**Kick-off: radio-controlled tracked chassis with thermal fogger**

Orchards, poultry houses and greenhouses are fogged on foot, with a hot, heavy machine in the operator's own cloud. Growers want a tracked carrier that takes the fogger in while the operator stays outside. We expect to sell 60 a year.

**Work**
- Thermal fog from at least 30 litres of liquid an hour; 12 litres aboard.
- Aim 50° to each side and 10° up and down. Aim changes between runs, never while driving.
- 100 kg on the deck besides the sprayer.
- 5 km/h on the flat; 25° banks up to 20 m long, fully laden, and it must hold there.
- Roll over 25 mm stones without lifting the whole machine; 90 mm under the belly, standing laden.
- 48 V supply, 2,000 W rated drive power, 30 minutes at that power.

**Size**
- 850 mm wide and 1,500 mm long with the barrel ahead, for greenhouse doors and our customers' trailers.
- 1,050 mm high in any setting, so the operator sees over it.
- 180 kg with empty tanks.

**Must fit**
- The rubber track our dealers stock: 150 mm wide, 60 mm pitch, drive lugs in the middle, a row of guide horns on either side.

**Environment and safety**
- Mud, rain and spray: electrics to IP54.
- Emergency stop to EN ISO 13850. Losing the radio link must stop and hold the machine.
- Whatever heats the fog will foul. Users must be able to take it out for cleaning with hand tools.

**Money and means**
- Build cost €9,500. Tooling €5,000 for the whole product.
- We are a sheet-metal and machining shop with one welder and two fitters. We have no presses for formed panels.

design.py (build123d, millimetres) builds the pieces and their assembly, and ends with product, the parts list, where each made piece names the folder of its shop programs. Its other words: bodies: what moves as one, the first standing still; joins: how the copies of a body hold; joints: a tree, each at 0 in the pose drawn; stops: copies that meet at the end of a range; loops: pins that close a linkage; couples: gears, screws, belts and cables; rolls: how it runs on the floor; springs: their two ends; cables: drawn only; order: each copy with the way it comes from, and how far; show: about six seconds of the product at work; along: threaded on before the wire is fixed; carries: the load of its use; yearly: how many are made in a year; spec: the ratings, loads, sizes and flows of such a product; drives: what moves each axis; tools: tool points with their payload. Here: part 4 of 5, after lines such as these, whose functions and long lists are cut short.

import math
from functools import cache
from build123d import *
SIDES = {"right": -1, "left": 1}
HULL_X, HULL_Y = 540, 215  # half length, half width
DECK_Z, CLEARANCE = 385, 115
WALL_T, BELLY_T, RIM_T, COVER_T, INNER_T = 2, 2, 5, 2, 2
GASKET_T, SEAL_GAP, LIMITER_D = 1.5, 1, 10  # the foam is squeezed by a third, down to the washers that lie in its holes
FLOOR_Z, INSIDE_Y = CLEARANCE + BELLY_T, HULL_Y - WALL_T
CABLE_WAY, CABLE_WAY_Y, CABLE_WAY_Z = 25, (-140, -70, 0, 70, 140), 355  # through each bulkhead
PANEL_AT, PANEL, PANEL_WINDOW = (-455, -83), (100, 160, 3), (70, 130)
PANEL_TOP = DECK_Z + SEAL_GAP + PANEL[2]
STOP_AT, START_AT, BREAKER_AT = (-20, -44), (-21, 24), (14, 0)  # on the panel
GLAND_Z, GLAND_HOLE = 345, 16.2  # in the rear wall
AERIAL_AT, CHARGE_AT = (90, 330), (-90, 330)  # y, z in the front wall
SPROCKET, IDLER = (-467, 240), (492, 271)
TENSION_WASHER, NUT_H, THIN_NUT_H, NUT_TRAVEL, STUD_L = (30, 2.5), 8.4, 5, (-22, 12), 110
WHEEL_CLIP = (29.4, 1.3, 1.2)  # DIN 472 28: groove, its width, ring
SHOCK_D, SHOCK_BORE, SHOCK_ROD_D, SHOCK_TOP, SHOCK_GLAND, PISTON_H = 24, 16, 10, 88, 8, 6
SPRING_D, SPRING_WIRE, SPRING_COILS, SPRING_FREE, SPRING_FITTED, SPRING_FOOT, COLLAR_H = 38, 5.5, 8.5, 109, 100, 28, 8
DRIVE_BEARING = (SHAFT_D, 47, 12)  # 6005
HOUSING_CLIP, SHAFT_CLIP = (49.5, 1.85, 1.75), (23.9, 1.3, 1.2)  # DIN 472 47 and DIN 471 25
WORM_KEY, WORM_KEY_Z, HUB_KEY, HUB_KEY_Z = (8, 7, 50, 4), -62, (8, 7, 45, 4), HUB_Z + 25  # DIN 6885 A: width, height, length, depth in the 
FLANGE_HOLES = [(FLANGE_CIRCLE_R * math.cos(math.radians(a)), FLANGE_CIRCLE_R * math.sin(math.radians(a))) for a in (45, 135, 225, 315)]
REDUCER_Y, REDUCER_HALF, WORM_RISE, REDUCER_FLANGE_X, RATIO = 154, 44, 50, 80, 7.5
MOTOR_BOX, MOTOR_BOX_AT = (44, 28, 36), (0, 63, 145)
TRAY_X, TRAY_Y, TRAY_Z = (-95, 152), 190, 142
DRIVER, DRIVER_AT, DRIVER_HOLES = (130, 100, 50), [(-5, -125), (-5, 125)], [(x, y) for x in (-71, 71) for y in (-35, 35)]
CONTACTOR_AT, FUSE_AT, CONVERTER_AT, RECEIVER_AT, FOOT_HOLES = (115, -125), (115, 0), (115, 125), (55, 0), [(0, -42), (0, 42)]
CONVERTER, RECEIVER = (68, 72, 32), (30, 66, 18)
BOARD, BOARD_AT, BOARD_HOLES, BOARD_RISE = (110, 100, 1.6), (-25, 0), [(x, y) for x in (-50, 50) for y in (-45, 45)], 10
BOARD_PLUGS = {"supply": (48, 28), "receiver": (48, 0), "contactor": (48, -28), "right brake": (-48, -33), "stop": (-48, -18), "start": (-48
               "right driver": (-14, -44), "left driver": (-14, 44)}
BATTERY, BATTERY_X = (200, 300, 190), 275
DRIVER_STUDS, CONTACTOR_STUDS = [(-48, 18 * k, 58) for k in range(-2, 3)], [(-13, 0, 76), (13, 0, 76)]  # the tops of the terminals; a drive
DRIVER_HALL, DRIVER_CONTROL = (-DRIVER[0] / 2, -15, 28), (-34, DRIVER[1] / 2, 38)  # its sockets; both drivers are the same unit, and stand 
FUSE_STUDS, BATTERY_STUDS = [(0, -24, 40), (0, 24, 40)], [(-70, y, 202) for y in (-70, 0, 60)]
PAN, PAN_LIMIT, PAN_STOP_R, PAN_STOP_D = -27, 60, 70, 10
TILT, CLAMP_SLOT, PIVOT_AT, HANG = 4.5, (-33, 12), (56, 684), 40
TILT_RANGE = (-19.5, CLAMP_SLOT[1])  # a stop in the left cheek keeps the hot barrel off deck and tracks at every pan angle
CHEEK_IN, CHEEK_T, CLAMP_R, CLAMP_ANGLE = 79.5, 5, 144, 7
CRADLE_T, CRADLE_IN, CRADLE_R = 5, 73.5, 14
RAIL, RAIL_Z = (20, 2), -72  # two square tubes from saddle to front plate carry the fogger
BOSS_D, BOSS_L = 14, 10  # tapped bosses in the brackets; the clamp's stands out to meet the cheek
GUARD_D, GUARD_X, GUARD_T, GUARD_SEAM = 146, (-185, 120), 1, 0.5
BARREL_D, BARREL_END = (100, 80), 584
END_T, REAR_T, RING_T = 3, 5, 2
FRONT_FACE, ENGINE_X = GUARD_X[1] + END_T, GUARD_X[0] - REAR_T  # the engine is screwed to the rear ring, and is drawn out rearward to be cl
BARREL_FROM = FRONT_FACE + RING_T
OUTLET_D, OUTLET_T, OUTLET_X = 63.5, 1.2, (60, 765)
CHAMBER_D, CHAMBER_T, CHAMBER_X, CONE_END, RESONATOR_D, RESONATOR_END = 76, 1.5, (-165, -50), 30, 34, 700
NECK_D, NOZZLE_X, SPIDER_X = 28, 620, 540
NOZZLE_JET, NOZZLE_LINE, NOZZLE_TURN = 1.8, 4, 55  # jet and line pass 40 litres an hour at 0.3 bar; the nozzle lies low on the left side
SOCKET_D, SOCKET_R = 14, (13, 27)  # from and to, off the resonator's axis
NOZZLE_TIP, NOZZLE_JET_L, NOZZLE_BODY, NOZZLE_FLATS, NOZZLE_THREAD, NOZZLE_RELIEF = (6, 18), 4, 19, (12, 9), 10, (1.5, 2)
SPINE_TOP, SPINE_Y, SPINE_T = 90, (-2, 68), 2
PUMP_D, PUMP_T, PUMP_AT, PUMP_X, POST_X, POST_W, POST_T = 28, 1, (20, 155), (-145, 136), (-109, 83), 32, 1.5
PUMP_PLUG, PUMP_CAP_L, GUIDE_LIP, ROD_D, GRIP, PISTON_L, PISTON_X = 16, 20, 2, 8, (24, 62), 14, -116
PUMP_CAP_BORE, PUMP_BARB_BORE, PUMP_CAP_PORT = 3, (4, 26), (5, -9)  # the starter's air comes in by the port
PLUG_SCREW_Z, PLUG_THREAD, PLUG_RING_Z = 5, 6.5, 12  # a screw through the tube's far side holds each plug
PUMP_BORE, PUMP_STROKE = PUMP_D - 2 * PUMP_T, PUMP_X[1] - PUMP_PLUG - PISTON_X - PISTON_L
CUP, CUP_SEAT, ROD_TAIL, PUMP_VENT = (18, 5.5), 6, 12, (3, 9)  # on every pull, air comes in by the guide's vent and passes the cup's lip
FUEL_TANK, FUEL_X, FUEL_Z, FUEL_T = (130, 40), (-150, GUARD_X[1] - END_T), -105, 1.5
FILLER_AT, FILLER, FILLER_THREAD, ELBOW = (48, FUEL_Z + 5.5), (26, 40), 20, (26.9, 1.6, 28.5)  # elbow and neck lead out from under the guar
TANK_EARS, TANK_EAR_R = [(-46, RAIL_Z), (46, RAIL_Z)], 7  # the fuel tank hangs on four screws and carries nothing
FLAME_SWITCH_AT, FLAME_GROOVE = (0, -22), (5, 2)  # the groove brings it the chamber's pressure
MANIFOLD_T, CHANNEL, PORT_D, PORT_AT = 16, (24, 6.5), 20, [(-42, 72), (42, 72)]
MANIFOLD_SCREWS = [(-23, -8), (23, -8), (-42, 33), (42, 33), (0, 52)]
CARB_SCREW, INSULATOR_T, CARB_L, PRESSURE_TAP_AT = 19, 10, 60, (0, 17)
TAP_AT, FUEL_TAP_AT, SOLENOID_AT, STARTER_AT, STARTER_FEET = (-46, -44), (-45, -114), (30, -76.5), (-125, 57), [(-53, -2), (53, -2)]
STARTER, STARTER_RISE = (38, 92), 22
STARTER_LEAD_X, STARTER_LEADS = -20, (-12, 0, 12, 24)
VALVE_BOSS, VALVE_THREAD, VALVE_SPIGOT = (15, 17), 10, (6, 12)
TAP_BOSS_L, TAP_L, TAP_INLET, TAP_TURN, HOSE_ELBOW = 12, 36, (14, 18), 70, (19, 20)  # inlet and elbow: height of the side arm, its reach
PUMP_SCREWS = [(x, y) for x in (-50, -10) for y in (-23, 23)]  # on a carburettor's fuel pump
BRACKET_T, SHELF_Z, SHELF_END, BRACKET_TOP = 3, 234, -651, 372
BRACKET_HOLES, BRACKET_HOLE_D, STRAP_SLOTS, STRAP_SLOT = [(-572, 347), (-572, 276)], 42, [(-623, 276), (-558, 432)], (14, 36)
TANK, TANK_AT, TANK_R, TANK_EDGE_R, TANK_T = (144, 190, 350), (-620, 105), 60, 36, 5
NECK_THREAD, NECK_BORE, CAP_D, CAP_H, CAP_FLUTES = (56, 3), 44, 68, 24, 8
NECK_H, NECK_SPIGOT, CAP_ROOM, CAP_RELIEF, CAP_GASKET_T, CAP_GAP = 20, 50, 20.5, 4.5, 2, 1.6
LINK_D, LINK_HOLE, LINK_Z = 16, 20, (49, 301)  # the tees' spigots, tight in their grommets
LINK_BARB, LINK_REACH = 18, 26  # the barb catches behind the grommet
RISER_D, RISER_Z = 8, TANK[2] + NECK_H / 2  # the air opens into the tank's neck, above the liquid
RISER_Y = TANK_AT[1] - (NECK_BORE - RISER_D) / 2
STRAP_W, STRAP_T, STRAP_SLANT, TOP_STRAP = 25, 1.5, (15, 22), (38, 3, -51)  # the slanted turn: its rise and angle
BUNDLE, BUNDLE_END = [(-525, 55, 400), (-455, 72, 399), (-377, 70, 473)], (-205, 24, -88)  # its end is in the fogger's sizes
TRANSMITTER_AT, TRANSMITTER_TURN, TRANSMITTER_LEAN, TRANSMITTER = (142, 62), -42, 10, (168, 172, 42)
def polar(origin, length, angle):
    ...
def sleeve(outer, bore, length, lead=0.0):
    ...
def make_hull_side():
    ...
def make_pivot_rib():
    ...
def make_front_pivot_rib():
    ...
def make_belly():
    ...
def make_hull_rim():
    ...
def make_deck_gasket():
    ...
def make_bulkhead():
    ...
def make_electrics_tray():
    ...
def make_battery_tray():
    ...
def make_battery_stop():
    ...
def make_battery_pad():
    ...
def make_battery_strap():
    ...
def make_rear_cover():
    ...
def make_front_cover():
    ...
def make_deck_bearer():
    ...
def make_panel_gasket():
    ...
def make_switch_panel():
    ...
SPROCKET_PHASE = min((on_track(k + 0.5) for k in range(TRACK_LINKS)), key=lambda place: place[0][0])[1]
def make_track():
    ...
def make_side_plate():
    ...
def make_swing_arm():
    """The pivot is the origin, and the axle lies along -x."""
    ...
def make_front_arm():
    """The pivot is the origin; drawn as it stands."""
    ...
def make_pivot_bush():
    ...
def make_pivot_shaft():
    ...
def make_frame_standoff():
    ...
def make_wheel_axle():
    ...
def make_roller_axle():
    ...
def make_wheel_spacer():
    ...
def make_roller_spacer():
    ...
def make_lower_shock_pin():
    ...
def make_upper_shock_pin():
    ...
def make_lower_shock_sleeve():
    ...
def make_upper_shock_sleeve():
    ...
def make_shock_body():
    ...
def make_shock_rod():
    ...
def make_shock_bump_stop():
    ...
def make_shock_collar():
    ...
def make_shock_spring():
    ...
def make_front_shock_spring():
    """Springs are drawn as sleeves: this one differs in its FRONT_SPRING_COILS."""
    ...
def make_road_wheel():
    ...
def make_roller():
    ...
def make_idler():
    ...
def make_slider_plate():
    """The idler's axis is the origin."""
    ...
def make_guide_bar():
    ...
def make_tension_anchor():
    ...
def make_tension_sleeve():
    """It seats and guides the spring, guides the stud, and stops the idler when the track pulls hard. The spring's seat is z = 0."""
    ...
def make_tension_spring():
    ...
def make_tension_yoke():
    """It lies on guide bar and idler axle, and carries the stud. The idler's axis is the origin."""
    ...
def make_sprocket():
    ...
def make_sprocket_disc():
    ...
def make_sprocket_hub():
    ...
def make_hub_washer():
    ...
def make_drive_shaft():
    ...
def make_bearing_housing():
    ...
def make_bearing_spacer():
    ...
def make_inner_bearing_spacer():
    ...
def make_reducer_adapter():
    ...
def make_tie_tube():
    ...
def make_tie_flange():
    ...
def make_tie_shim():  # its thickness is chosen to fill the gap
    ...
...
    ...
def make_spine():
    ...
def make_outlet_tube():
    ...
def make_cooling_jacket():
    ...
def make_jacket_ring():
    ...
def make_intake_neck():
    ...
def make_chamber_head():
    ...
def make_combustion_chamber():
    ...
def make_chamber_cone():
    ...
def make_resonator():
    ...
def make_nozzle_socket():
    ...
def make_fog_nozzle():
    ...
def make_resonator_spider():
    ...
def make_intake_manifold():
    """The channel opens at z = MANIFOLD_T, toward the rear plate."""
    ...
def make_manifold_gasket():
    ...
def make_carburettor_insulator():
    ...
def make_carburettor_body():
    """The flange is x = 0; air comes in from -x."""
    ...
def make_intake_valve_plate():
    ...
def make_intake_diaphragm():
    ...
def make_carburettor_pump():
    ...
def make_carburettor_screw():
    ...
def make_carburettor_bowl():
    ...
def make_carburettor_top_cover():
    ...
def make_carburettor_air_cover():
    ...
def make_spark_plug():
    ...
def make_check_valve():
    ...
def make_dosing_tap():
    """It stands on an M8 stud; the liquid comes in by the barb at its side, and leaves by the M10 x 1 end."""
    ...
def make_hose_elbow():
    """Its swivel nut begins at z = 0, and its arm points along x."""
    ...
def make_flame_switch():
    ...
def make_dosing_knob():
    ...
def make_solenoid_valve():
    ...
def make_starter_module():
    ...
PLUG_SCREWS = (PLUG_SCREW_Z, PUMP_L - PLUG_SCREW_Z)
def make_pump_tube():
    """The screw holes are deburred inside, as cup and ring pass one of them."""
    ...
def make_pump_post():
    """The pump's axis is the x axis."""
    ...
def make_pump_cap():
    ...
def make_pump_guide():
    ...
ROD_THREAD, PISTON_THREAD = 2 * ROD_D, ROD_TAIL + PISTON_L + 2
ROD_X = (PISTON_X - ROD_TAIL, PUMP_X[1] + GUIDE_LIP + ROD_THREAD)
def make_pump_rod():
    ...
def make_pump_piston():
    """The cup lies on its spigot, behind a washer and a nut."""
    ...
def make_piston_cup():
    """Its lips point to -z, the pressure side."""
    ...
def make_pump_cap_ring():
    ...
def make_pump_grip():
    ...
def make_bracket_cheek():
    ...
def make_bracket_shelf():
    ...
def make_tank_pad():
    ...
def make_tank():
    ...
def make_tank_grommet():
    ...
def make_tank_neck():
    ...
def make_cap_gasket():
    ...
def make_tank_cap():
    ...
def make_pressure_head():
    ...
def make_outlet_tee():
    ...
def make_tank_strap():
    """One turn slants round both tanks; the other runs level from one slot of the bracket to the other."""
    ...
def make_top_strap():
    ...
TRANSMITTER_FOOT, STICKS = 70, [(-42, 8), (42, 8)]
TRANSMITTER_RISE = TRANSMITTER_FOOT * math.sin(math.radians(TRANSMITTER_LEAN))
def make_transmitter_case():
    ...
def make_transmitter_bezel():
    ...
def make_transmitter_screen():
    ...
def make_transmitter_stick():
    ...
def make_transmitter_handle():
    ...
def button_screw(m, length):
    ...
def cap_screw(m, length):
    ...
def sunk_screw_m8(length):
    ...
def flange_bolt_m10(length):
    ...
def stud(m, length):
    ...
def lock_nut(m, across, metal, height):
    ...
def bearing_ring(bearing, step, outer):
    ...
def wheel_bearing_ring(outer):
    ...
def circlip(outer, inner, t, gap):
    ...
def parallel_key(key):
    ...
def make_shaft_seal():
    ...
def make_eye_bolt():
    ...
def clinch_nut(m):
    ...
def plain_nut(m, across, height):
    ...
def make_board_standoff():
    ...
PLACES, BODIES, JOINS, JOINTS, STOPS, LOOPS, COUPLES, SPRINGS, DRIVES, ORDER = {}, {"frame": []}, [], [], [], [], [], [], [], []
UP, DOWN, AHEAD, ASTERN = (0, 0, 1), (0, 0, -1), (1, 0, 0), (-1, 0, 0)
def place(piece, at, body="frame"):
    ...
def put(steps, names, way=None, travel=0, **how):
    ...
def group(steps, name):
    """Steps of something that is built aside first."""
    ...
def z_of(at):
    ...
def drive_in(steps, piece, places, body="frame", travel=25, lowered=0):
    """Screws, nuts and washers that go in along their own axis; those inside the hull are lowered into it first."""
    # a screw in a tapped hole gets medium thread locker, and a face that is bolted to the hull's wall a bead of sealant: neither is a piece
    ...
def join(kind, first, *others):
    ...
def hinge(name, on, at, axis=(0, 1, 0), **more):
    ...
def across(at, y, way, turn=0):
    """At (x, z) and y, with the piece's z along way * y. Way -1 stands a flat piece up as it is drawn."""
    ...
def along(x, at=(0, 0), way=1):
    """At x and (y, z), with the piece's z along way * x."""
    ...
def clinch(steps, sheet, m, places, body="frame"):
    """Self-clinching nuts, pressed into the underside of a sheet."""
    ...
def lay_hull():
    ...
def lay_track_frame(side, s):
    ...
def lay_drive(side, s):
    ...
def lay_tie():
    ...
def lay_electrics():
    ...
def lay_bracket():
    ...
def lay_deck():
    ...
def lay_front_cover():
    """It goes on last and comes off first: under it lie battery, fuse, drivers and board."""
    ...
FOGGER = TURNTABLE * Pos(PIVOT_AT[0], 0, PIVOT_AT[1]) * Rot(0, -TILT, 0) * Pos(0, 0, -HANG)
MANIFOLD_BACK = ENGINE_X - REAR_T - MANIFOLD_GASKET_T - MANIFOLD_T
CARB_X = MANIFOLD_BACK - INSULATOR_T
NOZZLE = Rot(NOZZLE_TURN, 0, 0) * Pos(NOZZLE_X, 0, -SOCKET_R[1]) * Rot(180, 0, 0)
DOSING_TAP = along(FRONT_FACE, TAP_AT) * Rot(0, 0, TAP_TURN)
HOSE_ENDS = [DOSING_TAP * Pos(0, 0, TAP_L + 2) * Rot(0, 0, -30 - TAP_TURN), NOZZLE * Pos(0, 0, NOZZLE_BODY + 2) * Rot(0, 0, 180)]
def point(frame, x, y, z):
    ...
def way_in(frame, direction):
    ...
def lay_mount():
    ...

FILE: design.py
def lay_fogger(cheeks):
    ahead, astern, up, down = (way_in(FOGGER, d) for d in (AHEAD, ASTERN, UP, DOWN))

    def fit(steps, piece, at=Pos(), way=None, travel=20, body="tilt"):
        return put(steps, place(piece, FOGGER * at, body), way, travel)

    def screws(steps, piece, x, places, way, travel=15):
        drive_in(steps, piece, [FOGGER * along(x, p, way) for p in places], "tilt", travel)

    # The frame is one weldment. Engine, fuel tank and barrel guard are screwed to it.
    steps = group(ORDER, "fogger")
    outlet = fit(steps, "Outlet tube", Rot(NOZZLE_TURN, 0, 0))
    ring = fit(steps, "Jacket ring", along(OUTLET_X[0] - RING_T), astern)
    join("weld", ring, outlet, fit(steps, "Cooling jacket", Pos(), astern))
    aside = group(steps, "front plate")
    front = fit(aside, "Front plate", along(GUARD_X[1]))
    clinch(aside, front, 4, [FOGGER * along(GUARD_X[1], p) for p in BARREL_SCREWS], "tilt")
    join("weld", front, fit(aside, "Valve boss", along(FRONT_FACE, SOLENOID_AT), ahead, 40), fit(aside, "Tap boss", along(FRONT_FACE - TAP_BOSS_L, TAP_AT), ahead))
    put(steps, "@front plate", ahead, 680)
    guard = fit(steps, "Body guard", Pos(), astern, 320)
    rear = fit(steps, "Rear ring", along(ENGINE_X), astern)
    aside = group(steps, "spine")
    spine = fit(aside, "Spine")
    clinch(aside, spine, 4, [FOGGER * Pos(*STARTER_AT, SPINE_TOP - SPINE_T) * Pos(*p) for p in STARTER_FEET], "tilt")
    put(steps, "@spine", up, 70)
    join("weld", front, outlet, guard, spine)
    join("weld", rear, guard, spine)
    aside = group(steps, "saddle")
    saddle = fit(aside, "Tank saddle", along(FUEL_X[0]))
    clinch(aside, saddle, 5, [FOGGER * along(RAIL_X[0], p, -1) for p in TANK_EARS], "tilt")
    put(steps, "@saddle", down, 40)
    join("weld", saddle, guard)
    for side, s in SIDES.items():
        aside, outward = group(steps, f"{side} bracket"), way_in(FOGGER, (0, s, 0))
        bracket = fit(aside, "Fogger bracket", across((0, 0), s * (CRADLE_IN + CRADLE_T / 2) + CRADLE_T / 2, -1))
        bosses = [fit(aside, piece, across(at, s * (CRADLE_IN + CRADLE_T - BOSS_L), s), outward) for piece, at in (("Pivot boss", (0, HANG)), ("Clamp boss" if s < 0 else "Pivot boss", CLAMP_AT))]
        rail = fit(aside, "Fogger rail", Pos(0, s * (CRADLE_IN - RAIL[0] / 2), RAIL_Z), way_in(FOGGER, (0, -s, 0)))
        put(steps, f"@{side} bracket", outward, 40)
        join("weld", bracket, rail, *bosses)
        join("weld", rail, saddle, front)
    posts = put(steps, [place("Pump post", FOGGER * Pos(x, *PUMP_AT), "tilt") for x in POST_X], up, 20)
    barrel_tube = fit(steps, "Pump tube", along(PUMP_X[0], PUMP_AT), ahead, 260)
    for post in posts:
        join("weld", post, spine, barrel_tube)

    plunger = group(steps, "plunger")
    fit(plunger, "Pump rod", along(ROD_X[0], PUMP_AT), body="primer")
    piston = fit(plunger, "Pump piston", along(PISTON_X, PUMP_AT), astern, 35, "primer")
    seal = fit(plunger, "Piston cup", along(PISTON_X + CUP_SEAT - CUP[1], PUMP_AT), astern, 25, "primer")
    fit(plunger, "Black washer M8", along(PISTON_X, PUMP_AT, -1), astern, body="primer")
    fit(plunger, "Lock nut M8", along(PISTON_X - 2, PUMP_AT, -1), astern, body="primer")
    put(steps, "@plunger", astern, 310)
    guide = fit(steps, "Pump guide", along(PUMP_X[1], PUMP_AT, -1), ahead, 30)
    aside = group(steps, "pump cap")
    fit(aside, "Pump cap", along(PUMP_X[0], PUMP_AT))
    fit(aside, "Pump cap ring", along(PUMP_X[0] + PLUG_RING_Z, PUMP_AT), ahead)
    put(steps, "@pump cap", astern, 20)
    drive_in(steps, "Button screw M4x6", [FOGGER * across((PUMP_X[0] + z, PUMP_AT[1]), PUMP_AT[0] + PUMP_D / 2, 1) for z in PLUG_SCREWS], "tilt")
    grip = fit(steps, "Pump grip", along(PUMP_X[1] + GUIDE_LIP, PUMP_AT), ahead, body="primer")
    JOINTS.append({"name": "primer", "type": "slide", "on": "tilt", "moves": "primer", "at": list(point(FOGGER, PUMP_X[1], *PUMP_AT)), "axis": list(ahead), "range": [0, PUMP_STROKE], "holds_by": [seal, barrel_tube]})
    STOPS.extend([{"joint": "primer", "at": 0, "between": [grip, guide]}, {"joint": "primer", "at": PUMP_STROKE, "between": [piston, guide]}])

    join("snap", fit(steps, "Saddle grommet", along(FUEL_X[0], SOLENOID_AT, -1), astern, 10), saddle)
    aside = group(steps, "fuel tank")
    back = fit(aside, "Fuel tank back", along(FUEL_X[0] - END_T))
    boss = fit(aside, "Valve boss", along(FUEL_X[0] - END_T, FUEL_TAP_AT, -1), astern, 40)
    join("weld", boss, back, fit(aside, "Fuel pickup", Pos(PICKUP_FROM, *FUEL_TAP_AT), ahead))
    bend = along(FUEL_X[0] - END_T, FILLER_AT, -1) * Rot(0, 0, 135)
    mouth = bend * Pos(ELBOW[2], 0, ELBOW[2]) * Rot(0, 90, 0)
    join("weld", fit(aside, "Filler elbow", bend, astern), back, fit(aside, "Filler boss", mouth, z_of(FOGGER * mouth)))
    tank = fit(aside, "Fuel tank", Pos(), ahead, 160)
    end = fit(aside, "Fuel tank end", along(FUEL_X[1]), ahead)
    clinch(aside, end, 5, [FOGGER * along(FUEL_X[1], p) for p in TANK_EARS], "tilt")
    join("weld", tank, back, end)  # TIG, and leak tested before it goes on
    put(steps, "@fuel tank", down, 90)
    screws(steps, "Button screw M5x8", FUEL_X[0] - END_T, TANK_EARS, -1)
    screws(steps, "Button screw M5x8", FRONT_FACE, TANK_EARS, 1)

    aside = group(steps, "engine")
    pipe = [fit(aside, "Rear plate", along(ENGINE_X - REAR_T))]
    pipe += [fit(aside, piece, at, ahead) for piece, at in (("Intake neck", Pos()), ("Chamber head", along(CHAMBER_X[0] - END_T)), ("Combustion chamber", Pos()),
                                                            ("Chamber cone", along(CHAMBER_X[1])), ("Resonator", Rot(NOZZLE_TURN, 0, 0)))]
    for a, b in zip(pipe, pipe[1:]):
        join("weld", a, b)  # TIG, gas tight
    join("weld", pipe[-1], fit(aside, "Resonator spider", along(SPIDER_X), ahead, 180))  # it slides in the outlet tube as the resonator grows hot
    join("weld", pipe[-1], fit(aside, "Nozzle socket", NOZZLE * Pos(0, 0, SOCKET_R[0] - SOCKET_R[1]), z_of(FOGGER * NOZZLE)))
    put(steps, "@engine", astern, 910)
    screws(steps, "Button screw M5x10", ENGINE_X - REAR_T, ENGINE_SCREWS, -1)
    put(steps, [place(piece, FOGGER * DOSING_TAP, "tilt") for piece in ("Dosing tap", "Dosing knob")], ahead, 15)  # its knob has room to turn until the barrel guard is on
    aside = group(steps, "barrel guard")
    barrel = fit(aside, "Barrel guard")
    join("weld", barrel, fit(aside, "Barrel flange", along(FRONT_FACE), astern), fit(aside, "Barrel ring", along(BARREL_END - RING_T), ahead))
    put(steps, "@barrel guard", ahead, 660)
    screws(steps, "Button screw M4x8", BARREL_FROM, BARREL_SCREWS, 1)
    drive_in(steps, "Fog nozzle", [FOGGER * NOZZLE], "tilt", 30)  # with anti-seize paste
    for at in HOSE_ENDS:
        drive_in(steps, "Hose elbow", [FOGGER * at], "tilt", 15)

    fit(steps, "Manifold gasket", along(MANIFOLD_BACK + MANIFOLD_T), astern)  # with petrol-proof, high-temperature jointing compound on both faces
    fit(steps, "Intake manifold", along(MANIFOLD_BACK), astern)
    drive_in(steps, "Cap screw M5x22", [FOGGER * along(MANIFOLD_BACK, p, -1) for p in MANIFOLD_SCREWS], "tilt")
    fit(steps, "Spark plug", along(MANIFOLD_BACK, (0, 0), -1), astern)
    fit(steps, "Check valve", along(MANIFOLD_BACK, PRESSURE_TAP_AT, -1), astern)
    fit(steps, "Flame switch", along(MANIFOLD_BACK, FLAME_SWITCH_AT, -1), astern)
    for port in PORT_AT:
        fit(steps, "Carburettor insulator", along(CARB_X, port), astern)
        parts = ("Carburettor body", "Intake valve plate", "Intake diaphragm", "Carburettor pump", "Carburettor bowl", "Carburettor top cover")
        heads = [place("Carburettor screw", FOGGER * Pos(CARB_X, *port) * Pos(*p, -30), "tilt") for p in PUMP_SCREWS]
        put(steps, [place(piece, FOGGER * Pos(CARB_X, *port), "tilt") for piece in parts] + heads, astern, 20)
        drive_in(steps, "Cap screw M5x80", [FOGGER * along(CARB_X - CARB_L, (port[0] + s * CARB_SCREW, port[1]), -1) for s in (-1, 1)], "tilt", 85)
        fit(steps, "Carburettor air cover", Pos(CARB_X, *port), astern)
    fit(steps, "Starter module", Pos(*STARTER_AT, SPINE_TOP), way_in(FOGGER, (0, 1, 0)), 40)
    drive_in(steps, "Button screw M4x8", [FOGGER * Pos(*STARTER_AT, SPINE_TOP + 4) * Pos(*p) for p in STARTER_FEET], "tilt", 12)
    drive_in(steps, "Filler plug", [FOGGER * mouth * Pos(0, 0, FILLER[1])], "tilt")
    fit(steps, "Solenoid valve", along(FRONT_FACE, SOLENOID_AT) * Rot(0, 0, -90), ahead, 15)
    fit(steps, "Solenoid valve", along(FUEL_X[0] - END_T, FUEL_TAP_AT, -1) * Rot(0, 0, 90), astern, 15)
    put(ORDER, "@fogger", UP, 260)

    for at, s in (((0, HANG), -1), ((0, HANG), 1), (CLAMP_AT, 1)):  # two pivots, and the stop
        pin = FOGGER * across(at, s * (CRADLE_IN + CRADLE_T), s)
        stop, = drive_in(ORDER, "Tilt pin", [pin], "tilt")
        drive_in(ORDER, "Button screw M6x16", [pin * Pos(0, 0, TILT_PIN_L + 1.5)], "tilt")
    clamp = FOGGER * across(CLAMP_AT, -CHEEK_IN - CHEEK_T, -1, 130)
    eye, = drive_in(ORDER, "Eye bolt", [clamp], "tilt")
    hinge("tilt", "pan", point(FOGGER, 0, 0, HANG), way_in(FOGGER, (0, -1, 0)), range=list(TILT_RANGE), holds_by=[eye, cheeks[0]])
    STOPS.extend({"joint": "tilt", "at": end, "between": [stop, cheeks[1]]} for end in TILT_RANGE)


def lay_tanks():
    steps, tanks, seals = group(ORDER, "tanks"), [], []
    for side, s in SIDES.items():
        at = Pos(TANK_AT[0], s * TANK_AT[1], SHELF_Z) * Rot(0, 0, 90 + 90 * s)
        aside = group(steps, f"{side} tank")
        tanks.append(put(aside, place("Tank", at)))
        join("weld", tanks[-1], put(aside, place("Tank neck", at * Pos(0, 0, TANK[2])), UP, 15))  # spin welded
        put(aside, place("Cap gasket", at * Pos(0, 0, TANK[2] + NECK_H)), UP, 10)
        put(aside, place("Tank cap", at * Pos(0, 0, TANK[2] + NECK_H + CAP_GAP - CAP_ROOM)), UP, 25)
        seals.append(drive_in(aside, "Tank grommet", [at * across((0, z), TANK[1] / 2, 1) for z in LINK_Z], travel=10))
        for seal in seals[-1]:
            join("snap", seal, tanks[-1])
        put(steps, f"@{side} tank", (0, 1, 0) if s > 0 else None, 30)
        if s < 0:
            links = put(steps, [place(piece, Pos(TANK_AT[0], 0, SHELF_Z + z)) for piece, z in zip(("Outlet tee", "Pressure head"), LINK_Z)], (0, 1, 0), 30)
    for link, *pair in zip(links, *seals):
        join("press", link, *pair)
    put(ORDER, "@tanks", ASTERN, 170)
    top = put(ORDER, place("Top strap", across((0, 0), TOP_STRAP[2], -1)), in_place="tied")
    level = put(ORDER, place("Tank strap", Pos(0, 0, STRAP_SLOTS[1][1])), in_place="tied")
    join("tie", top, tanks[0], "Bracket shelf-1")  # the straps close with cam buckles, which are left out
    join("tie", level, "Bracket cheek-1", "Bracket cheek-2")


def lay_transmitter():
    at = Pos(*TRANSMITTER_AT, DECK_Z + TRANSMITTER_RISE) * Rot(0, 0, TRANSMITTER_TURN) * Rot(-TRANSMITTER_LEAN, 0, 0)
    parts = [place(f"Transmitter {part}", at) for part in ("case", "bezel", "screen", "handle")]
    parts += [place("Transmitter stick", at * Pos(x, y + 22, TRANSMITTER[2] - 4)) for x, y in STICKS]
    put(ORDER, parts, UP, 20)
    join("rests", parts[0], "Front cover-1")


WHEELS, OUTER_WHEELS = {}, {s: [] for s in SIDES.values()}
lay_hull()
for side, s in SIDES.items():
    lay_track_frame(side, s)
for side, s in SIDES.items():
    lay_drive(side, s)
lay_tie()
lay_electrics()
lay_bracket()
lay_deck()
lay_fogger(lay_mount())
lay_front_cover()
lay_tanks()
lay_transmitter()


# ---- Cables and hoses: each is given by its corners, which are rounded to four diameters
# their lugs, plugs, hose clips and ties are left out

CABLES = []
RED, DARK, MAIN_LEAD = "red plastic", "black rubber", 8  # 16 mm2


def cable(d, finish, *route):
    stations = [(stop[0], Vector(stop[1])) if len(stop) == 2 else ("frame", Vector(stop)) for stop in route]
    legs = [b - a for (_, a), (_, b) in zip(stations, stations[1:])]
    through = [[*stations[0], legs[0]]]
    for k, (body, corner) in enumerate(stations[1:-1]):
        arrive, leave = legs[k:k + 2]
        room = min(arrive.length * (0.95 if k == 0 else 0.48), leave.length * (0.95 if k == len(legs) - 2 else 0.48))
        back = min(room, max(4 * d * math.tan(math.radians(arrive.get_angle(leave) / 2)), 2 * d))
        through += [[body, corner - arrive.normalized() * back, arrive], [body, corner + leave.normalized() * back, leave]]
    through.append([*stations[-1], legs[-1]])
    CABLES.append({"d": d, "finish": finish, "through": [[body, list(at), list(way.normalized())] for body, at, way in through]})


def on_tray(at, *points):
    return [(at[0] + x, at[1] + y, TRAY_Z + z) for x, y, z in points]


def plug(name):
    return on_tray(BOARD_AT, (*BOARD_PLUGS[name], BOARD_RISE + BOARD[2]))[0]


def over(at, z):
    return at[0], at[1], z


def arch(a, b, z):
    return a, over(a, z), over(b, z), b


def aft(start, y, z=CABLE_WAY_Z):
    """Up from a terminal, and over to a cable way of the rear bulkhead."""
    return start, over(start, 230), (start[0], y, z - 45), (start[0], y, z)


def service_loop(y):
    """Between the motors: enough to lift the switch panel, or to lay the rear cover aside."""
    return (-170, y, CABLE_WAY_Z), (-200, y, 200), (-270, y, 200)


def on_fogger(*points):
    return [("tilt", point(FOGGER, *p)) for p in points]


def lay_power():
    plus, minus, charge = [(BATTERY_X + x, y, FLOOR_Z + INNER_T + z) for x, y, z in BATTERY_STUDS]
    fuse, contactor, drivers = on_tray(FUSE_AT, *FUSE_STUDS), on_tray(CONTACTOR_AT, *CONTACTOR_STUDS), [on_tray(at, *DRIVER_STUDS) for at in DRIVER_AT]
    switch = [(PANEL_AT[0] + BREAKER_AT[0], PANEL_AT[1] + y, PANEL_TOP - 30) for y in (17, -3)]
    way, z = CABLE_WAY_Y[1], CABLE_WAY_Z
    cable(MAIN_LEAD, RED, plus, over(plus, z), (FUSE_AT[0], plus[1], z), over(fuse[0], 240), fuse[0])
    for start, end, y in ((fuse[1], switch[0], way + MAIN_LEAD / 2 + 0.2), (contactor[0], switch[1], way - MAIN_LEAD / 2 - 0.2)):
        cable(MAIN_LEAD, RED, start, over(start, 270), (20, y, z), *service_loop(y), (-320, end[1], 326), over(end, 326), end)
    cable(MAIN_LEAD, DARK, minus, over(minus, z), (40, minus[1], z), over(drivers[0][4], 260), drivers[0][4])
    link = drivers[0][4], drivers[1][4]  # it passes ahead of the left driver's other leads
    cable(MAIN_LEAD, DARK, link[0], over(link[0], 235), (-15, 0, 235), (-15, link[1][1] - 40, 235), over(link[1], 235), link[1])
    cable(MAIN_LEAD, RED, *arch(contactor[1], drivers[0][3], 255))
    cable(MAIN_LEAD, RED, *arch(contactor[1], drivers[1][3], 280))
    feed, out = on_tray(CONVERTER_AT, (20, -CONVERTER[1] / 2, 16), (-20, -CONVERTER[1] / 2, 16)), on_tray(CONVERTER_AT, (-CONVERTER[0] / 2, -30, 16))[0]
    for start, end, finish in ((contactor[0], feed[0], RED), (drivers[1][4], feed[1], DARK)):
        cable(3, finish, start, over(start, 240), (end[0], 70, 240), (end[0], 70, end[2]), end)
    cable(4, DARK, out, (out[0] - 15, *out[1:]), (out[0] - 15, 60, 200), over(plug("supply"), 200), plug("supply"))
    coil = on_tray(CONTACTOR_AT, (-27, 0, 20))[0]
    cable(3, DARK, coil, (coil[0] - 11, *coil[1:]), (coil[0] - 11, -70, 190), over(plug("contactor"), 190), plug("contactor"))
    socket = (HULL_X - 16, *CHARGE_AT)
    for end, finish, y in ((charge, RED, 2), (minus, DARK, -2)):
        cable(3, finish, (socket[0], socket[1] + y, socket[2]), (480, socket[1] + y, socket[2]), over(end, 345), end)

    box = SPROCKET[0] + REDUCER_FLANGE_X + MOTOR_BOX_AT[2] + MOTOR_BOX[2] / 2
    for (side, s), at, studs in zip(SIDES.items(), DRIVER_AT, drivers):
        ways = [polar((s * CABLE_WAY_Y[-1], z), 5, 72 * k) for k in range(5)]
        for start, way, finish in zip(studs[:3], ways, ("yellow plastic", "green plastic", "blue plastic")):
            cable(4.5, finish, *aft(start, *way), (box, *way))
        hall, control = on_tray(at, DRIVER_HALL, DRIVER_CONTROL)
        cable(4.5, DARK, hall, (-95, *hall[1:]), (-95, *ways[3]), (box, *ways[3]))
        cable(4, DARK, *aft(plug(f"{side} brake"), *ways[4]), (box, *ways[4]))
        end = plug(f"{side} driver")
        beyond = (control[0], control[1] + 18, control[2])  # the left driver's socket faces the wall, so its lead comes back over the case
        cable(4, "grey plastic", control, *([over(end, control[2])] if s < 0 else arch(beyond, end, 215)[:-1]), end)


def lay_controls():
    radio, z = on_tray(RECEIVER_AT, (0, 0, RECEIVER[2]), (0, 25, RECEIVER[2])), CABLE_WAY_Z
    cable(3, DARK, *arch(radio[0], plug("receiver"), 185))
    cable(3, DARK, (HULL_X - 12, *AERIAL_AT), (480, *AERIAL_AT), (420, CABLE_WAY_Y[3], z), (radio[1][0], CABLE_WAY_Y[3], z), over(radio[1], 260), radio[1])
    for name, at, depth, y in (("stop", STOP_AT, 30, -3), ("start", START_AT, 26, 3)):
        end = (PANEL_AT[0] + at[0], PANEL_AT[1] + at[1], PANEL_TOP - depth)
        cable(4, DARK, *aft(plug(name), y), *service_loop(y), (-330, -30, 340), (end[0], -30, 340), over(end, 340), end)


def lay_fogger_lines():
    def bundle(y, z):
        """Over the deck and up to the fogger, side by side in the sleeves."""
        return [(x, b + y, c + z) for x, b, c in BUNDLE] + on_fogger((BUNDLE_END[0], BUNDLE_END[1] + y, BUNDLE_END[2] + z))

    sleeves, barb = bundle(0, 0), TANK_AT[0] + 24
    cable(20, DARK, *sleeves[:3])
    cable(21, "#e8442e plastic", *sleeves[2:])
    stem, tip = FRONT_FACE - VALVE_BOSS[1] - VALVE_SPIGOT[1], FRONT_FACE + 34
    low, high = (SHELF_Z + z for z in LINK_Z)
    for s in SIDES.values():  # dip hoses, to the tanks' floors
        cable(8, DARK, (TANK_AT[0], s * LINK_REACH, low), (TANK_AT[0], s * 55, low), (TANK_AT[0], s * 90, SHELF_Z + TANK_T + 6))
    for s in SIDES.values():  # air risers of stiff, heat-bent polyethylene tube
        cable(RISER_D, "white plastic", (TANK_AT[0], s * LINK_REACH, high), (TANK_AT[0], s * RISER_Y, high), (TANK_AT[0], s * RISER_Y, SHELF_Z + RISER_Z))
    # each of the three lines has a loop between the tanks, which pays out the 100 mm that pan and tilt ask
    cable(8, DARK, (barb, 0, low), (-556, 0, low), (-556, -27, 335), (-556, -27, 505), (-556, 27, 505), (-556, 27, 440), *bundle(0, -4)[:-1],
          *on_fogger((-200, SOLENOID_AT[0], -86), (-178, *SOLENOID_AT), (stem, *SOLENOID_AT)))
    inlet = [point(DOSING_TAP, -TAP_INLET[1] - reach, 0, TAP_INLET[0]) for reach in (30, 0)]
    cable(6, "clear", *on_fogger((tip, *SOLENOID_AT), (tip + 34, *SOLENOID_AT), (tip + 30, -20, -100), *inlet))
    # corrugated stainless hose, bore 4: it runs outside the guard, and its bend takes the resonator's growth
    tap, nozzle = ([point(at, HOSE_ELBOW[1] + reach, 0, HOSE_ELBOW[0]) for reach in (0, lead)] for at, lead in zip(HOSE_ENDS, (32, 330)))
    cable(8, "stainless steel", *on_fogger(*tap, (tap[0][0] + 30, 44, -56), *nozzle[::-1]))
    cable(5, DARK, (barb, 0, high), (-572, 0, high), (-572, -16, 490), (-572, -16, 310), (-572, 16, 310), (-572, 16, 415), *bundle(-5, 4),
          *on_fogger((-203, 25, -58), (-268, 30, -62), (-268, *PRESSURE_TAP_AT), (MANIFOLD_BACK - 30, *PRESSURE_TAP_AT)))
    starter, lead = (STARTER_AT[0] - STARTER[1] / 2, STARTER_AT[1], SPINE_TOP + STARTER_RISE), STARTER_AT[0] + STARTER_LEAD_X
    leads = [[(lead + x, y, 40), (lead + x, y, starter[2]), (lead + x, starter[1] + STARTER[0] / 2 + 2, starter[2])] for x, y in zip(STARTER_LEADS, (93, 101, 95, 109))]
    cable(6, DARK, *aft(plug("fogger"), CABLE_WAY_Y[3]), (-200, CABLE_WAY_Y[3], CABLE_WAY_Z), (-420, 0, GLAND_Z), (-590, 0, GLAND_Z), (-590, 0, 485), (-553, 12, 485), (-553, 12, 440),
          *bundle(4, 4), *on_fogger((-208, 62, -52), (-200, 88, -10), *leads[1]))  # five cores; the two-core leads of valves and flame switch go on from the starter module
    coil = tip - 21, SOLENOID_AT[0] + 27, SOLENOID_AT[1]
    cable(4, DARK, *on_fogger(*leads[2][::-1], (lead + 12, 66, -57), (100, 66, -57), (108, 82, -60), (coil[0], 82, coil[2]), coil))
    coil = FUEL_X[0] - END_T - 13, FUEL_TAP_AT[0] + 27, FUEL_TAP_AT[1]
    cable(4, DARK, *on_fogger(*leads[0][::-1], (lead - 12, 82, -62), (-156, 72, -132), (coil[0], 24, -132), (coil[0], 2, coil[2]), coil))
    switch = MANIFOLD_BACK - 40, *FLAME_SWITCH_AT
    cable(4, DARK, *on_fogger(*leads[3][::-1], (-150, 106, 0), (-220, 76, -45), (switch[0] - 27, 30, -45), (switch[0] - 27, *switch[1:]), switch))
    cable(5, DARK, *on_fogger(starter, (-196, starter[1], starter[2]), (-200, 88, 80), (-215, 80, -10), (-285, 30, -30), (-285, 0, 0), (MANIFOLD_BACK - 44, 0, 0)))
    inlets = [(CARB_X - 10, y - 16, z - 56) for y, z in PORT_AT]
    tee = over(inlets[0], -42)
    cable(6, "clear", *on_fogger((FUEL_X[0] - END_T - 34, *FUEL_TAP_AT), (-206, *FUEL_TAP_AT), over(inlets[0], -75), inlets[0]))
    cable(6, "clear", *on_fogger(tee, over(inlets[1], tee[2]), inlets[1]))  # it branches off in a barbed tee
    cap = PUMP_X[0] - PUMP_CAP_L - 10
    cable(6, "clear", *on_fogger((cap, *PUMP_AT), (cap - 18, *PUMP_AT), (CARB_X + 14, PORT_AT[1][0], PUMP_AT[1] - 12), (CARB_X, PORT_AT[1][0], PUMP_AT[1] - 14)))
    port = PUMP_X[0] + PUMP_CAP_PORT[1]
    cable(5, "#d9622b plastic", *on_fogger((port, PUMP_AT[0], PUMP_AT[1] - PUMP_D / 2), (port, PUMP_AT[0], 130), (port + 16, PUMP_AT[0] - 4, 98), (port + 20, STARTER_AT[1] - STARTER[0] / 2 + 4, 101)))


lay_power()
lay_controls()
lay_fogger_lines()


def copies(name, piece):
    return [at * piece for at in PLACES[name]]


if __name__ == "__main__":
    assembly = Compound(children=[
        *copies("Belly", make_belly()),  # Belly
        *copies("Hull side", make_hull_side()),  # Hull side
        *copies("Pivot rib", make_pivot_rib()),  # Pivot rib
        *copies("Front pivot rib", make_front_pivot_rib()),  # Front pivot rib
        *copies("Bulkhead", make_bulkhead()),  # Bulkhead
        *copies("Battery tray", make_battery_tray()),  # Battery tray
        *copies("Clinch nut M5", clinch_nut(5)),  # Clinch nut M5
        *copies("Battery stop", make_battery_stop()),  # Battery stop
        *copies("Electrics tray", make_electrics_tray()),  # Electrics tray
        *copies("Clinch nut M4", clinch_nut(4)),  # Clinch nut M4
        *copies("Board standoff", make_board_standoff()),  # Board standoff
        *copies("Hull rim", make_hull_rim()),  # Hull rim
        *copies("Side plate", make_side_plate()),  # Side plate
        *copies("Frame standoff", make_frame_standoff()),  # Frame standoff
        *copies("Button screw M6x16", button_screw(6, 16)),  # Button screw M6x16
        *copies("Upper shock pin", make_upper_shock_pin()),  # Upper shock pin
        *copies("Tension anchor", make_tension_anchor()),  # Tension anchor
        *copies("Tension yoke", make_tension_yoke()),  # Tension yoke
        *copies("Tension stud", stud(10, STUD_L)),  # Tension stud
        *copies("Tension sleeve", make_tension_sleeve()),  # Tension sleeve
        *copies("Tension spring", make_tension_spring()),  # Tension spring
        *copies("Tension washer", sleeve(TENSION_WASHER[0], 10.5, TENSION_WASHER[1])),  # Tension washer
        *copies("Nut M10", plain_nut(10, 16, NUT_H)),  # Nut M10
        *copies("Thin nut M10", plain_nut(10, 16, THIN_NUT_H)),  # Thin nut M10
        *copies("Guide bar", make_guide_bar()),  # Guide bar
        *copies("Black screw M8x16", button_screw(8, 16)),  # Black screw M8x16
        *copies("Swing arm", make_swing_arm()),  # Swing arm
        *copies("Pivot bush", make_pivot_bush()),  # Pivot bush
        *copies("Front arm", make_front_arm()),  # Front arm
        *copies("Slider plate", make_slider_plate()),  # Slider plate
        *copies("Button screw M8x16", button_screw(8, 16)),  # Button screw M8x16
        *copies("Pivot shaft", make_pivot_shaft()),  # Pivot shaft
        *copies("Lower shock pin", make_lower_shock_pin()),  # Lower shock pin
        *copies("Shock body", make_shock_body()),  # Shock body
        *copies("Shock rod", make_shock_rod()),  # Shock rod
        *copies("Shock spring", make_shock_spring()),  # Shock spring
        *copies("Front shock spring", make_front_shock_spring()),  # Front shock spring
        *copies("Shock collar", make_shock_collar()),  # Shock collar
        *copies("Shock buffer", make_shock_bump_stop()),  # Shock buffer
        *copies("Shock bump stop", make_shock_bump_stop()),  # Shock bump stop
        *copies("Lower shock sleeve", make_lower_shock_sleeve()),  # Lower shock sleeve
        *copies("Upper shock sleeve", make_upper_shock_sleeve()),  # Upper shock sleeve
        *copies("Roller axle", make_roller_axle()),  # Roller axle
        *copies("Wheel axle", make_wheel_axle()),  # Wheel axle
        *copies("Black washer M8", sleeve(24, 8.4, 2)),  # Black washer M8
        *copies("Wheel spacer", make_wheel_spacer()),  # Wheel spacer
        *copies("Road wheel", make_road_wheel()),  # Road wheel
        *copies("Wheel bearing outer ring", wheel_bearing_ring(True)),  # Wheel bearing outer ring
        *copies("Wheel bearing inner ring", wheel_bearing_ring(False)),  # Wheel bearing inner ring
        *copies("Wheel circlip", circlip(WHEEL_CLIP[0], 23.6, WHEEL_CLIP[2], 5.4)),  # Wheel circlip
        *copies("Lock nut M10", lock_nut(10, 16, 8.4, 11.4)),  # Lock nut M10
        *copies("Roller", make_roller()),  # Roller
        *copies("Idler", make_idler()),  # Idler
        *copies("Roller spacer", make_roller_spacer()),  # Roller spacer
        *copies("Flange bolt M10x20", flange_bolt_m10(20)),  # Flange bolt M10x20
        *copies("Reducer case", make_reducer_case()),  # Reducer case
        *copies("Reducer worm", make_reducer_worm()),  # Reducer worm
        *copies("Reducer wheel", make_reducer_wheel()),  # Reducer wheel
        *copies("Motor case", make_motor_case()),  # Motor case
        *copies("Motor stator", make_motor_stator()),  # Motor stator
        *copies("Motor rotor", make_motor_rotor()),  # Motor rotor
        *copies("Motor brake", make_motor_brake()),  # Motor brake
        *copies("Cap screw M8x25", cap_screw(8, 25)),  # Cap screw M8x25
        *copies("Reducer adapter", make_reducer_adapter()),  # Reducer adapter
        *copies("Bearing housing", make_bearing_housing()),  # Bearing housing
        *copies("Drive bearing outer ring", bearing_ring(DRIVE_BEARING, 32, True)),  # Drive bearing outer ring
        *copies("Drive bearing inner ring", bearing_ring(DRIVE_BEARING, 32, False)),  # Drive bearing inner ring
        *copies("Bearing spacer", make_bearing_spacer()),  # Bearing spacer
        *copies("Inner bearing spacer", make_inner_bearing_spacer()),  # Inner bearing spacer
        *copies("Housing circlip", circlip(HOUSING_CLIP[0], 40.7, HOUSING_CLIP[2], 7.3)),  # Housing circlip
        *copies("Shaft seal", make_shaft_seal()),  # Shaft seal
        *copies("Drive shaft", make_drive_shaft()),  # Drive shaft
        *copies("Shaft circlip", circlip(29.9, SHAFT_CLIP[0], SHAFT_CLIP[2], 4.2)),  # Shaft circlip
        *copies("Key 8x7x50", parallel_key(WORM_KEY)),  # Key 8x7x50
        *copies("Key 8x7x45", parallel_key(HUB_KEY)),  # Key 8x7x45
        *copies("Button screw M6x25", button_screw(6, 25)),  # Button screw M6x25
        *copies("Cap screw M8x40", cap_screw(8, 40)),  # Cap screw M8x40
        *copies("Sprocket hub", make_sprocket_hub()),  # Sprocket hub
        *copies("Sprocket", make_sprocket()),  # Sprocket
        *copies("Sprocket disc", make_sprocket_disc()),  # Sprocket disc
        *copies("Button screw M6x12", button_screw(6, 12)),  # Button screw M6x12
        *copies("Button screw M6x40", button_screw(6, 40)),  # Button screw M6x40
        *copies("Track", make_track()),  # Track
        *copies("Hub washer", make_hub_washer()),  # Hub washer
        *copies("Button screw M8x20", button_screw(8, 20)),  # Button screw M8x20
        *copies("Tie tube", make_tie_tube()),  # Tie tube
        *copies("Tie flange", make_tie_flange()),  # Tie flange
        *copies("Tie shim", make_tie_shim()),  # Tie shim
        *copies("Cap screw M8x20", cap_screw(8, 20)),  # Cap screw M8x20
        *copies("Bulkhead grommet", make_bulkhead_grommet()),  # Bulkhead grommet
        *copies("Motor driver", make_motor_driver()),  # Motor driver
        *copies("Contactor", make_contactor()),  # Contactor
        *copies("Fuse holder", make_fuse_holder()),  # Fuse holder
        *copies("Converter", make_converter()),  # Converter
        *copies("Receiver", make_receiver()),  # Receiver
        *copies("Button screw M4x8", button_screw(4, 8)),  # Button screw M4x8
        *copies("Control board", make_control_board()),  # Control board
        *copies("Button screw M3x6", button_screw(3, 6)),  # Button screw M3x6
        *copies("Battery", make_battery()),  # Battery
        *copies("Battery strap", make_battery_strap()),  # Battery strap

        *copies("Battery pad", make_battery_pad()),  # Battery pad
        *copies("Button screw M5x8", button_screw(5, 8)),  # Button screw M5x8
        *copies("Aerial", make_aerial()),  # Aerial
        *copies("Panel nut", make_panel_nut()),  # Panel nut
        *copies("Charge socket", make_charge_socket()),  # Charge socket
        *copies("Cable gland", make_cable_gland()),  # Cable gland
        *copies("Gland nut", make_panel_nut()),  # Gland nut
        *copies("Bracket shelf", make_bracket_shelf()),  # Bracket shelf
        *copies("Bracket cheek", make_bracket_cheek()),  # Bracket cheek
        *copies("Tank pad", make_tank_pad()),  # Tank pad
        *copies("Lock nut M8", lock_nut(8, 13, 6.8, 9.2)),  # Lock nut M8
        *copies("Deck gasket", make_deck_gasket()),  # Deck gasket
        *copies("Washer M5", sleeve(LIMITER_D, 5.3, SEAL_GAP)),  # Washer M5
        *copies("Rear cover", make_rear_cover()),  # Rear cover
        *copies("Deck bearer", make_deck_bearer()),  # Deck bearer
        *copies("Clinch nut M3", clinch_nut(3)),  # Clinch nut M3
        *copies("Front cover", make_front_cover()),  # Front cover
        *copies("Panel gasket", make_panel_gasket()),  # Panel gasket
        *copies("Switch panel", make_switch_panel()),  # Switch panel
        *copies("Stop button", make_stop_button()),  # Stop button
        *copies("Stop button head", make_stop_head()),  # Stop button head
        *copies("Start button", make_start_button()),  # Start button
        *copies("Main switch", make_main_switch()),  # Main switch
        *copies("Button screw M3x8", button_screw(3, 8)),  # Button screw M3x8
        *copies("Plinth spacer", make_plinth_spacer()),  # Plinth spacer
        *copies("Plinth", make_plinth()),  # Plinth
        *copies("Pan base", make_pan_base()),  # Pan base
        *copies("Sunk screw M8x65", sunk_screw_m8(65)),  # Sunk screw M8x65
        *copies("Turntable", make_turntable()),  # Turntable
        *copies("Cheek", make_cheek()),  # Cheek
        *copies("Stop cheek", make_stop_cheek()),  # Stop cheek
        *copies("Pan stop pin", circlip(PAN_STOP_D, PAN_STOP_D - 4, 16, 1.5)),  # Pan stop pin
        *copies("Slide disc", make_slide_disc()),  # Slide disc
        *copies("King pin", make_king_pin()),  # King pin
        *copies("Eye bolt", make_eye_bolt()),  # Eye bolt
        *copies("Rear plate", make_rear_plate()),  # Rear plate
        *copies("Rear ring", make_rear_ring()),  # Rear ring
        *copies("Button screw M5x10", button_screw(5, 10)),  # Button screw M5x10
        *copies("Intake neck", make_intake_neck()),  # Intake neck
        *copies("Chamber head", make_chamber_head()),  # Chamber head
        *copies("Combustion chamber", make_combustion_chamber()),  # Combustion chamber
        *copies("Chamber cone", make_chamber_cone()),  # Chamber cone
        *copies("Resonator", make_resonator()),  # Resonator
        *copies("Resonator spider", make_resonator_spider()),  # Resonator spider
        *copies("Fog nozzle", make_fog_nozzle()),  # Fog nozzle
        *copies("Nozzle socket", make_nozzle_socket()),  # Nozzle socket
        *copies("Hose elbow", make_hose_elbow()),  # Hose elbow
        *copies("Outlet tube", make_outlet_tube()),  # Outlet tube
        *copies("Jacket ring", make_jacket_ring()),  # Jacket ring
        *copies("Cooling jacket", make_cooling_jacket()),  # Cooling jacket
        *copies("Front plate", make_front_plate()),  # Front plate
        *copies("Barrel ring", make_barrel_ring()),  # Barrel ring
        *copies("Valve boss", make_valve_boss()),  # Valve boss
        *copies("Tap boss", make_tap_boss()),  # Tap boss
        *copies("Barrel guard", make_barrel_guard()),  # Barrel guard
        *copies("Barrel flange", make_barrel_flange()),  # Barrel flange
        *copies("Body guard", make_body_guard()),  # Body guard
        *copies("Spine", make_spine()),  # Spine
        *copies("Fuel tank", make_fuel_tank()),  # Fuel tank
        *copies("Tank saddle", make_tank_saddle()),  # Tank saddle
        *copies("Fuel tank end", make_fuel_tank_end()),  # Fuel tank end
        *copies("Fuel tank back", make_fuel_tank_back()),  # Fuel tank back
        *copies("Fuel pickup", make_fuel_pickup()),  # Fuel pickup
        *copies("Filler elbow", make_filler_elbow()),  # Filler elbow
        *copies("Filler boss", make_filler_boss()),  # Filler boss
        *copies("Fogger bracket", make_fogger_bracket()),  # Fogger bracket
        *copies("Fogger rail", make_fogger_rail()),  # Fogger rail
        *copies("Pivot boss", make_pivot_boss()),  # Pivot boss
        *copies("Clamp boss", make_clamp_boss()),  # Clamp boss
        *copies("Pump post", make_pump_post()),  # Pump post
        *copies("Pump tube", make_pump_tube()),  # Pump tube
        *copies("Pump rod", make_pump_rod()),  # Pump rod
        *copies("Pump piston", make_pump_piston()),  # Pump piston
        *copies("Piston cup", make_piston_cup()),  # Piston cup
        *copies("Pump guide", make_pump_guide()),  # Pump guide
        *copies("Pump cap", make_pump_cap()),  # Pump cap
        *copies("Pump cap ring", make_pump_cap_ring()),  # Pump cap ring
        *copies("Button screw M4x6", button_screw(4, 6)),  # Button screw M4x6
        *copies("Pump grip", make_pump_grip()),  # Pump grip
        *copies("Saddle grommet", make_saddle_grommet()),  # Saddle grommet
        *copies("Manifold gasket", make_manifold_gasket()),  # Manifold gasket
        *copies("Intake manifold", make_intake_manifold()),  # Intake manifold
        *copies("Cap screw M5x22", cap_screw(5, 22)),  # Cap screw M5x22
        *copies("Spark plug", make_spark_plug()),  # Spark plug
        *copies("Check valve", make_check_valve()),  # Check valve
        *copies("Flame switch", make_flame_switch()),  # Flame switch
        *copies("Carburettor insulator", make_carburettor_insulator()),  # Carburettor insulator
        *copies("Carburettor body", make_carburettor_body()),  # Carburettor body
        *copies("Intake valve plate", make_intake_valve_plate()),  # Intake valve plate
        *copies("Intake diaphragm", make_intake_diaphragm()),  # Intake diaphragm
        *copies("Carburettor pump", make_carburettor_pump()),  # Carburettor pump
        *copies("Carburettor screw", make_carburettor_screw()),  # Carburettor screw
        *copies("Carburettor bowl", make_carburettor_bowl()),  # Carburettor bowl
        *copies("Carburettor top cover", make_carburettor_top_cover()),  # Carburettor top cover
        *copies("Cap screw M5x80", cap_screw(5, 80)),  # Cap screw M5x80
        *copies("Carburettor air cover", make_carburettor_air_cover()),  # Carburettor air cover
        *copies("Starter module", make_starter_module()),  # Starter module
        *copies("Filler plug", make_filler_plug()),  # Filler plug
        *copies("Dosing tap", make_dosing_tap()),  # Dosing tap
        *copies("Dosing knob", make_dosing_knob()),  # Dosing knob
        *copies("Solenoid valve", make_solenoid_valve()),  # Solenoid valve
        *copies("Tilt pin", make_tilt_pin()),  # Tilt pin
        *copies("Tank", make_tank()),  # Tank
        *copies("Tank neck", make_tank_neck()),  # Tank neck
        *copies("Cap gasket", make_cap_gasket()),  # Cap gasket
        *copies("Tank cap", make_tank_cap()),  # Tank cap
        *copies("Tank grommet", make_tank_grommet()),  # Tank grommet
        *copies("Outlet tee", make_outlet_tee()),  # Outlet tee
        *copies("Pressure head", make_pressure_head()),  # Pressure head
        *copies("Top strap", make_top_strap()),  # Top strap
        *copies("Tank strap", make_tank_strap()),  # Tank strap
        *copies("Transmitter case", make_transmitter_case()),  # Transmitter case
        *copies("Transmitter bezel", make_transmitter_bezel()),  # Transmitter bezel
        *copies("Transmitter screen", make_transmitter_screen()),  # Transmitter screen
        *copies("Transmitter handle", make_transmitter_handle()),  # Transmitter handle
        *copies("Transmitter stick", make_transmitter_stick()),  # Transmitter stick
    ])

STEEL, ALUMINIUM, STAINLESS, TURNING, ACETAL = "mild steel S235", "aluminium 6061-T6", "stainless steel 304", "free-cutting steel 11SMnPb30", "acetal (POM)"
BLACK, BLACK_ZINC = "#1c1c1e paint", "blackened steel"
GOLD = "brass"


def thread(male, d, pitch, start, end, at=(0, 0)):
    return {"male": male, "d": d, "pitch": pitch, "from": [*at, start], "to": [*at, end]}


def made(material, finish, *names, **more):
    return {name: {"folder": name.lower().replace(" ", "_"), "material": material, "finish": finish, **more} for name in names}


def bought(what, material, finish, grams, *threads, **more):
    return {"bought": what, "material": material, "finish": finish, "grams": grams, **({"threads": list(threads)} if threads else {}), **more}


MOTOR = "brushless motor 48 V 1000 W 1500 rpm, 110 flange, with Hall sensors and power-off permanent-magnet brake 24 V 24 W 18 N m"
REDUCER = "worm gearbox reducer size 050, 7.5 to 1, hollow output 25"
SHOCK = "coil-over shock absorber 150 mm, stroke 27, eyes 15, without spring"
CARBURETTOR = "fogger carburettor with diaphragm intake valve, fuel pump and non-return air inlet"
RADIO = "radio control transmitter 2.4 GHz, 10 channels"
STOP = "emergency stop button 16 mm, twist release, 2 NC"
TAP = "dosing needle tap on an M8 stud, 6 mm inlet barb, outlet M10 x 1"
HUB_BEARING = "double-row angular contact ball bearing 3001-2RS, 12 x 28 x 12"
PIECES = {
    **made(STEEL, BLACK, "Hull side", "Pivot rib", "Front pivot rib", "Belly", "Hull rim", "Bulkhead", "Electrics tray", "Battery tray", "Battery strap", "Rear cover", "Front cover", "Deck bearer", "Switch panel",
           "Battery stop", "Tie tube", "Tie flange", "Sprocket disc", "Plinth", "Turntable", "Cheek", "Stop cheek", "Bracket cheek", "Bracket shelf"),
    **made(STEEL, "zinc steel", "Tension anchor", "Tie shim", "Plinth spacer"),
    **made(STEEL, BLACK_ZINC, "Hub washer"),
    **made(ALUMINIUM, "white paint", "Side plate", "Swing arm", "Front arm", "Slider plate"),
    **made(ALUMINIUM, "aluminium", "Road wheel", "Roller", "Frame standoff", "Bearing spacer", "Reducer adapter", "Lower shock sleeve", "Upper shock sleeve", "Tension yoke"),
    **made(ALUMINIUM, BLACK, "Idler", "Sprocket", "Bearing housing", "Pan base", "Intake manifold", "Pump cap", "Pump guide"),
    **made("steel C45", BLACK_ZINC, "Pivot shaft", "Drive shaft", "Sprocket hub"),
    **made("steel C45", "zinc steel", "Wheel axle", "Roller axle"),
    **made(TURNING, BLACK_ZINC, "Lower shock pin", "Upper shock pin", "Wheel spacer", "Roller spacer", "King pin", "Guide bar", "Tension sleeve"),
    **made(TURNING, "bright steel", "Inner bearing spacer"),
    **made("phosphor bronze", "bronze", "Pivot bush", "Tilt pin"),
    **made("spring steel", "black paint", "Shock spring", "Tension spring"),
    **made("spring steel", "white paint", "Front shock spring"),
    **made(ACETAL, "black plastic", "Slide disc"),
    **made(ACETAL, "black plastic", "Pump grip", threads=[thread(False, 8, 1.25, 0, ROD_THREAD + 2)]),
    **made(ACETAL, "white plastic", "Pump piston", threads=[thread(False, 8, 1.25, 0, PISTON_L)]),
    **made(STAINLESS, "stainless steel", "Pump rod", threads=[thread(True, 8, 1.25, 0, PISTON_THREAD), thread(True, 8, 1.25, ROD_X[1] - ROD_X[0] - ROD_THREAD - 2, ROD_X[1] - ROD_X[0])]),
    **made(STAINLESS, GOLD, "Body guard", "Barrel guard", "Barrel ring", "Rear plate", "Front plate", "Tank saddle", "Fuel tank", "Fuel tank end", "Valve boss", "Filler boss", "Spine", "Pump tube", "Pump post",
           "Rear ring", "Barrel flange", "Fuel tank back", "Fogger rail", "Tap boss"),
    **made(STAINLESS, "stainless steel", "Outlet tube", "Cooling jacket", "Jacket ring", "Resonator spider", "Pivot boss", "Clamp boss", "Fuel pickup"),
    **made(STAINLESS, "stainless steel", "Nozzle socket", threads=[thread(False, 8, 1, 0, SOCKET_R[1] - SOCKET_R[0])]),
    **made(STAINLESS, "stainless steel", "Fog nozzle", threads=[thread(True, 8, 1, -NOZZLE_THREAD, -NOZZLE_RELIEF[1]), thread(True, 10, 1, NOZZLE_BODY + NOZZLE_RELIEF[1], NOZZLE_BODY + NOZZLE_THREAD)]),
    **made(STAINLESS, "stainless steel", "Intake neck", "Chamber head", "Combustion chamber", "Chamber cone", "Resonator"),
    **made(STAINLESS, BLACK, "Fogger bracket"),
    **made("foam", "black rubber", "Deck gasket", "Panel gasket", "Battery pad"),  # closed-cell EPDM
    **made("rubber FKM", "black rubber", "Cap gasket"),
    **made("rubber EPDM", "black rubber", "Tank pad"),
    **made("copper", "copper", "Manifold gasket"),
    **made("phenolic laminate", "#a8431f plastic", "Carburettor insulator"),
    **made("HDPE", "white plastic", "Tank"),
    **made("HDPE", "white plastic", "Tank neck", threads=[thread(True, *NECK_THREAD, 0, NECK_H)]),
    **made("HDPE", "#f58a1f plastic", "Tank cap", threads=[thread(False, *NECK_THREAD, 0, CAP_ROOM - CAP_RELIEF)]),
    **made("FR4", "green", "Control board"),
    "Track": bought("rubber track 150 x 60 x 43, aramid cords", "rubber", "#2b2b2b rubber", 8500),
    "Shock body": bought(SHOCK, "aluminium", "#b3261e paint", 85, thread(True, SHOCK_D, 1.5, 15, 44)),
    "Shock rod": bought(SHOCK, "steel", "blackened steel", 95),
    "Shock buffer": bought(SHOCK, "rubber", "black rubber", 4),
    "Shock bump stop": bought(SHOCK, "polyurethane 95 Shore A", "black rubber", 4),  # the front shocks are the same unit, shortened to 21 by this stop
    "Shock collar": bought(SHOCK, "aluminium", "#b3261e paint", 12, thread(False, SHOCK_D, 1.5, -COLLAR_H, 0)),
    "Wheel bearing inner ring": bought(HUB_BEARING, "bearing steel", "bright steel", 10),
    "Wheel bearing outer ring": bought(HUB_BEARING, "bearing steel", "bright steel", 22),
    "Drive bearing inner ring": {"bought": "BEARING 6005"}, "Drive bearing outer ring": {"bought": "BEARING 6005"},
    "Wheel circlip": bought("bore circlip DIN 472 28 x 1.2, groove 29.4 x 1.3", "spring steel", "blackened spring steel", 1.8),
    "Housing circlip": bought("bore circlip DIN 472 47 x 1.75, groove 49.5 x 1.85", "spring steel", "blackened spring steel", 6.5),
    "Shaft circlip": bought("shaft circlip DIN 471 25 x 1.2, groove 23.9 x 1.3", "spring steel", "blackened spring steel", 1.8),
    "Shaft seal": bought("rotary shaft seal 30 x 47 x 7, type A, nbr", "rubber", "black rubber", 15.8),
    "Key 8x7x50": bought("parallel key DIN6885 A 8 x 7 x 50, steel C45", "steel C45", "bright steel", 21),
    "Key 8x7x45": bought("parallel key DIN6885 A 8 x 7 x 45, steel C45", "steel C45", "bright steel", 19),
    "Reducer case": bought(REDUCER, "aluminium", "#3d6ea8 paint", 1900,
                           *[{"male": False, "d": 8, "pitch": 1.25, "from": [x, s * REDUCER_HALF, z], "to": [x, s * (REDUCER_HALF - 16), z]} for x, z in FLANGE_HOLES for s in (-1, 1)],
                           *[{"male": False, "d": 8, "pitch": 1.25, "from": [REDUCER_FLANGE_X, y, WORM_RISE + z], "to": [REDUCER_FLANGE_X - 14, y, WORM_RISE + z]} for y, z in MOTOR_HOLES]),
    "Reducer worm": bought(REDUCER, "steel", "bright steel", 600),
    "Reducer wheel": bought(REDUCER, "bronze", "bronze", 1000),
    "Motor case": bought(MOTOR, "aluminium", "black paint", 1300),
    "Motor stator": bought(MOTOR, "steel", "copper", 2900),
    "Motor rotor": bought(MOTOR, "steel", "bright steel", 1700),
    "Motor brake": bought(MOTOR, "steel", "zinc steel", 1300),
    "Battery": bought("lithium-ion battery pack 48 V 35 Ah, 100 A, 150 A for two minutes, with protection board (BMS), thermistor and charge port", "plastic", "#27408b plastic", 12000),
    "Motor driver": bought("brushless motor driver 48 V, 30 A rated, 60 A peak, Hall inputs, ready output", "aluminium", "aluminium", 650),
    "Contactor": bought("DC contactor 150 A with precharge resistor, coil 24 V", "plastic", "black plastic", 420),
    "Fuse holder": bought("fuse holder with ANL fuse 125 A 80 V", "plastic", "dark grey plastic", 110),
    "Converter": bought("DC converter 48 V to 24 V 10 A with a fused input lead", "aluminium", "aluminium", 280),
    "Receiver": bought("radio control receiver 2.4 GHz, 10 channels, 5 V", "plastic", "black plastic", 30),
    "Aerial": bought("puck aerial 2.4 GHz, M16 stud", "plastic", "black plastic", 35, thread(True, 16, 1, -12, 0)),
    "Charge socket": bought("charging socket GX16 with cap, 60 V 10 A", "zinc", "chrome", 20, thread(True, 16, 1, -10, 0)),
    "Stop button": bought(STOP, "pa6", "black plastic", 11, thread(True, 16, 1, -10, 0)),
    "Stop button head": bought(STOP, "pa6", "red plastic", 6),
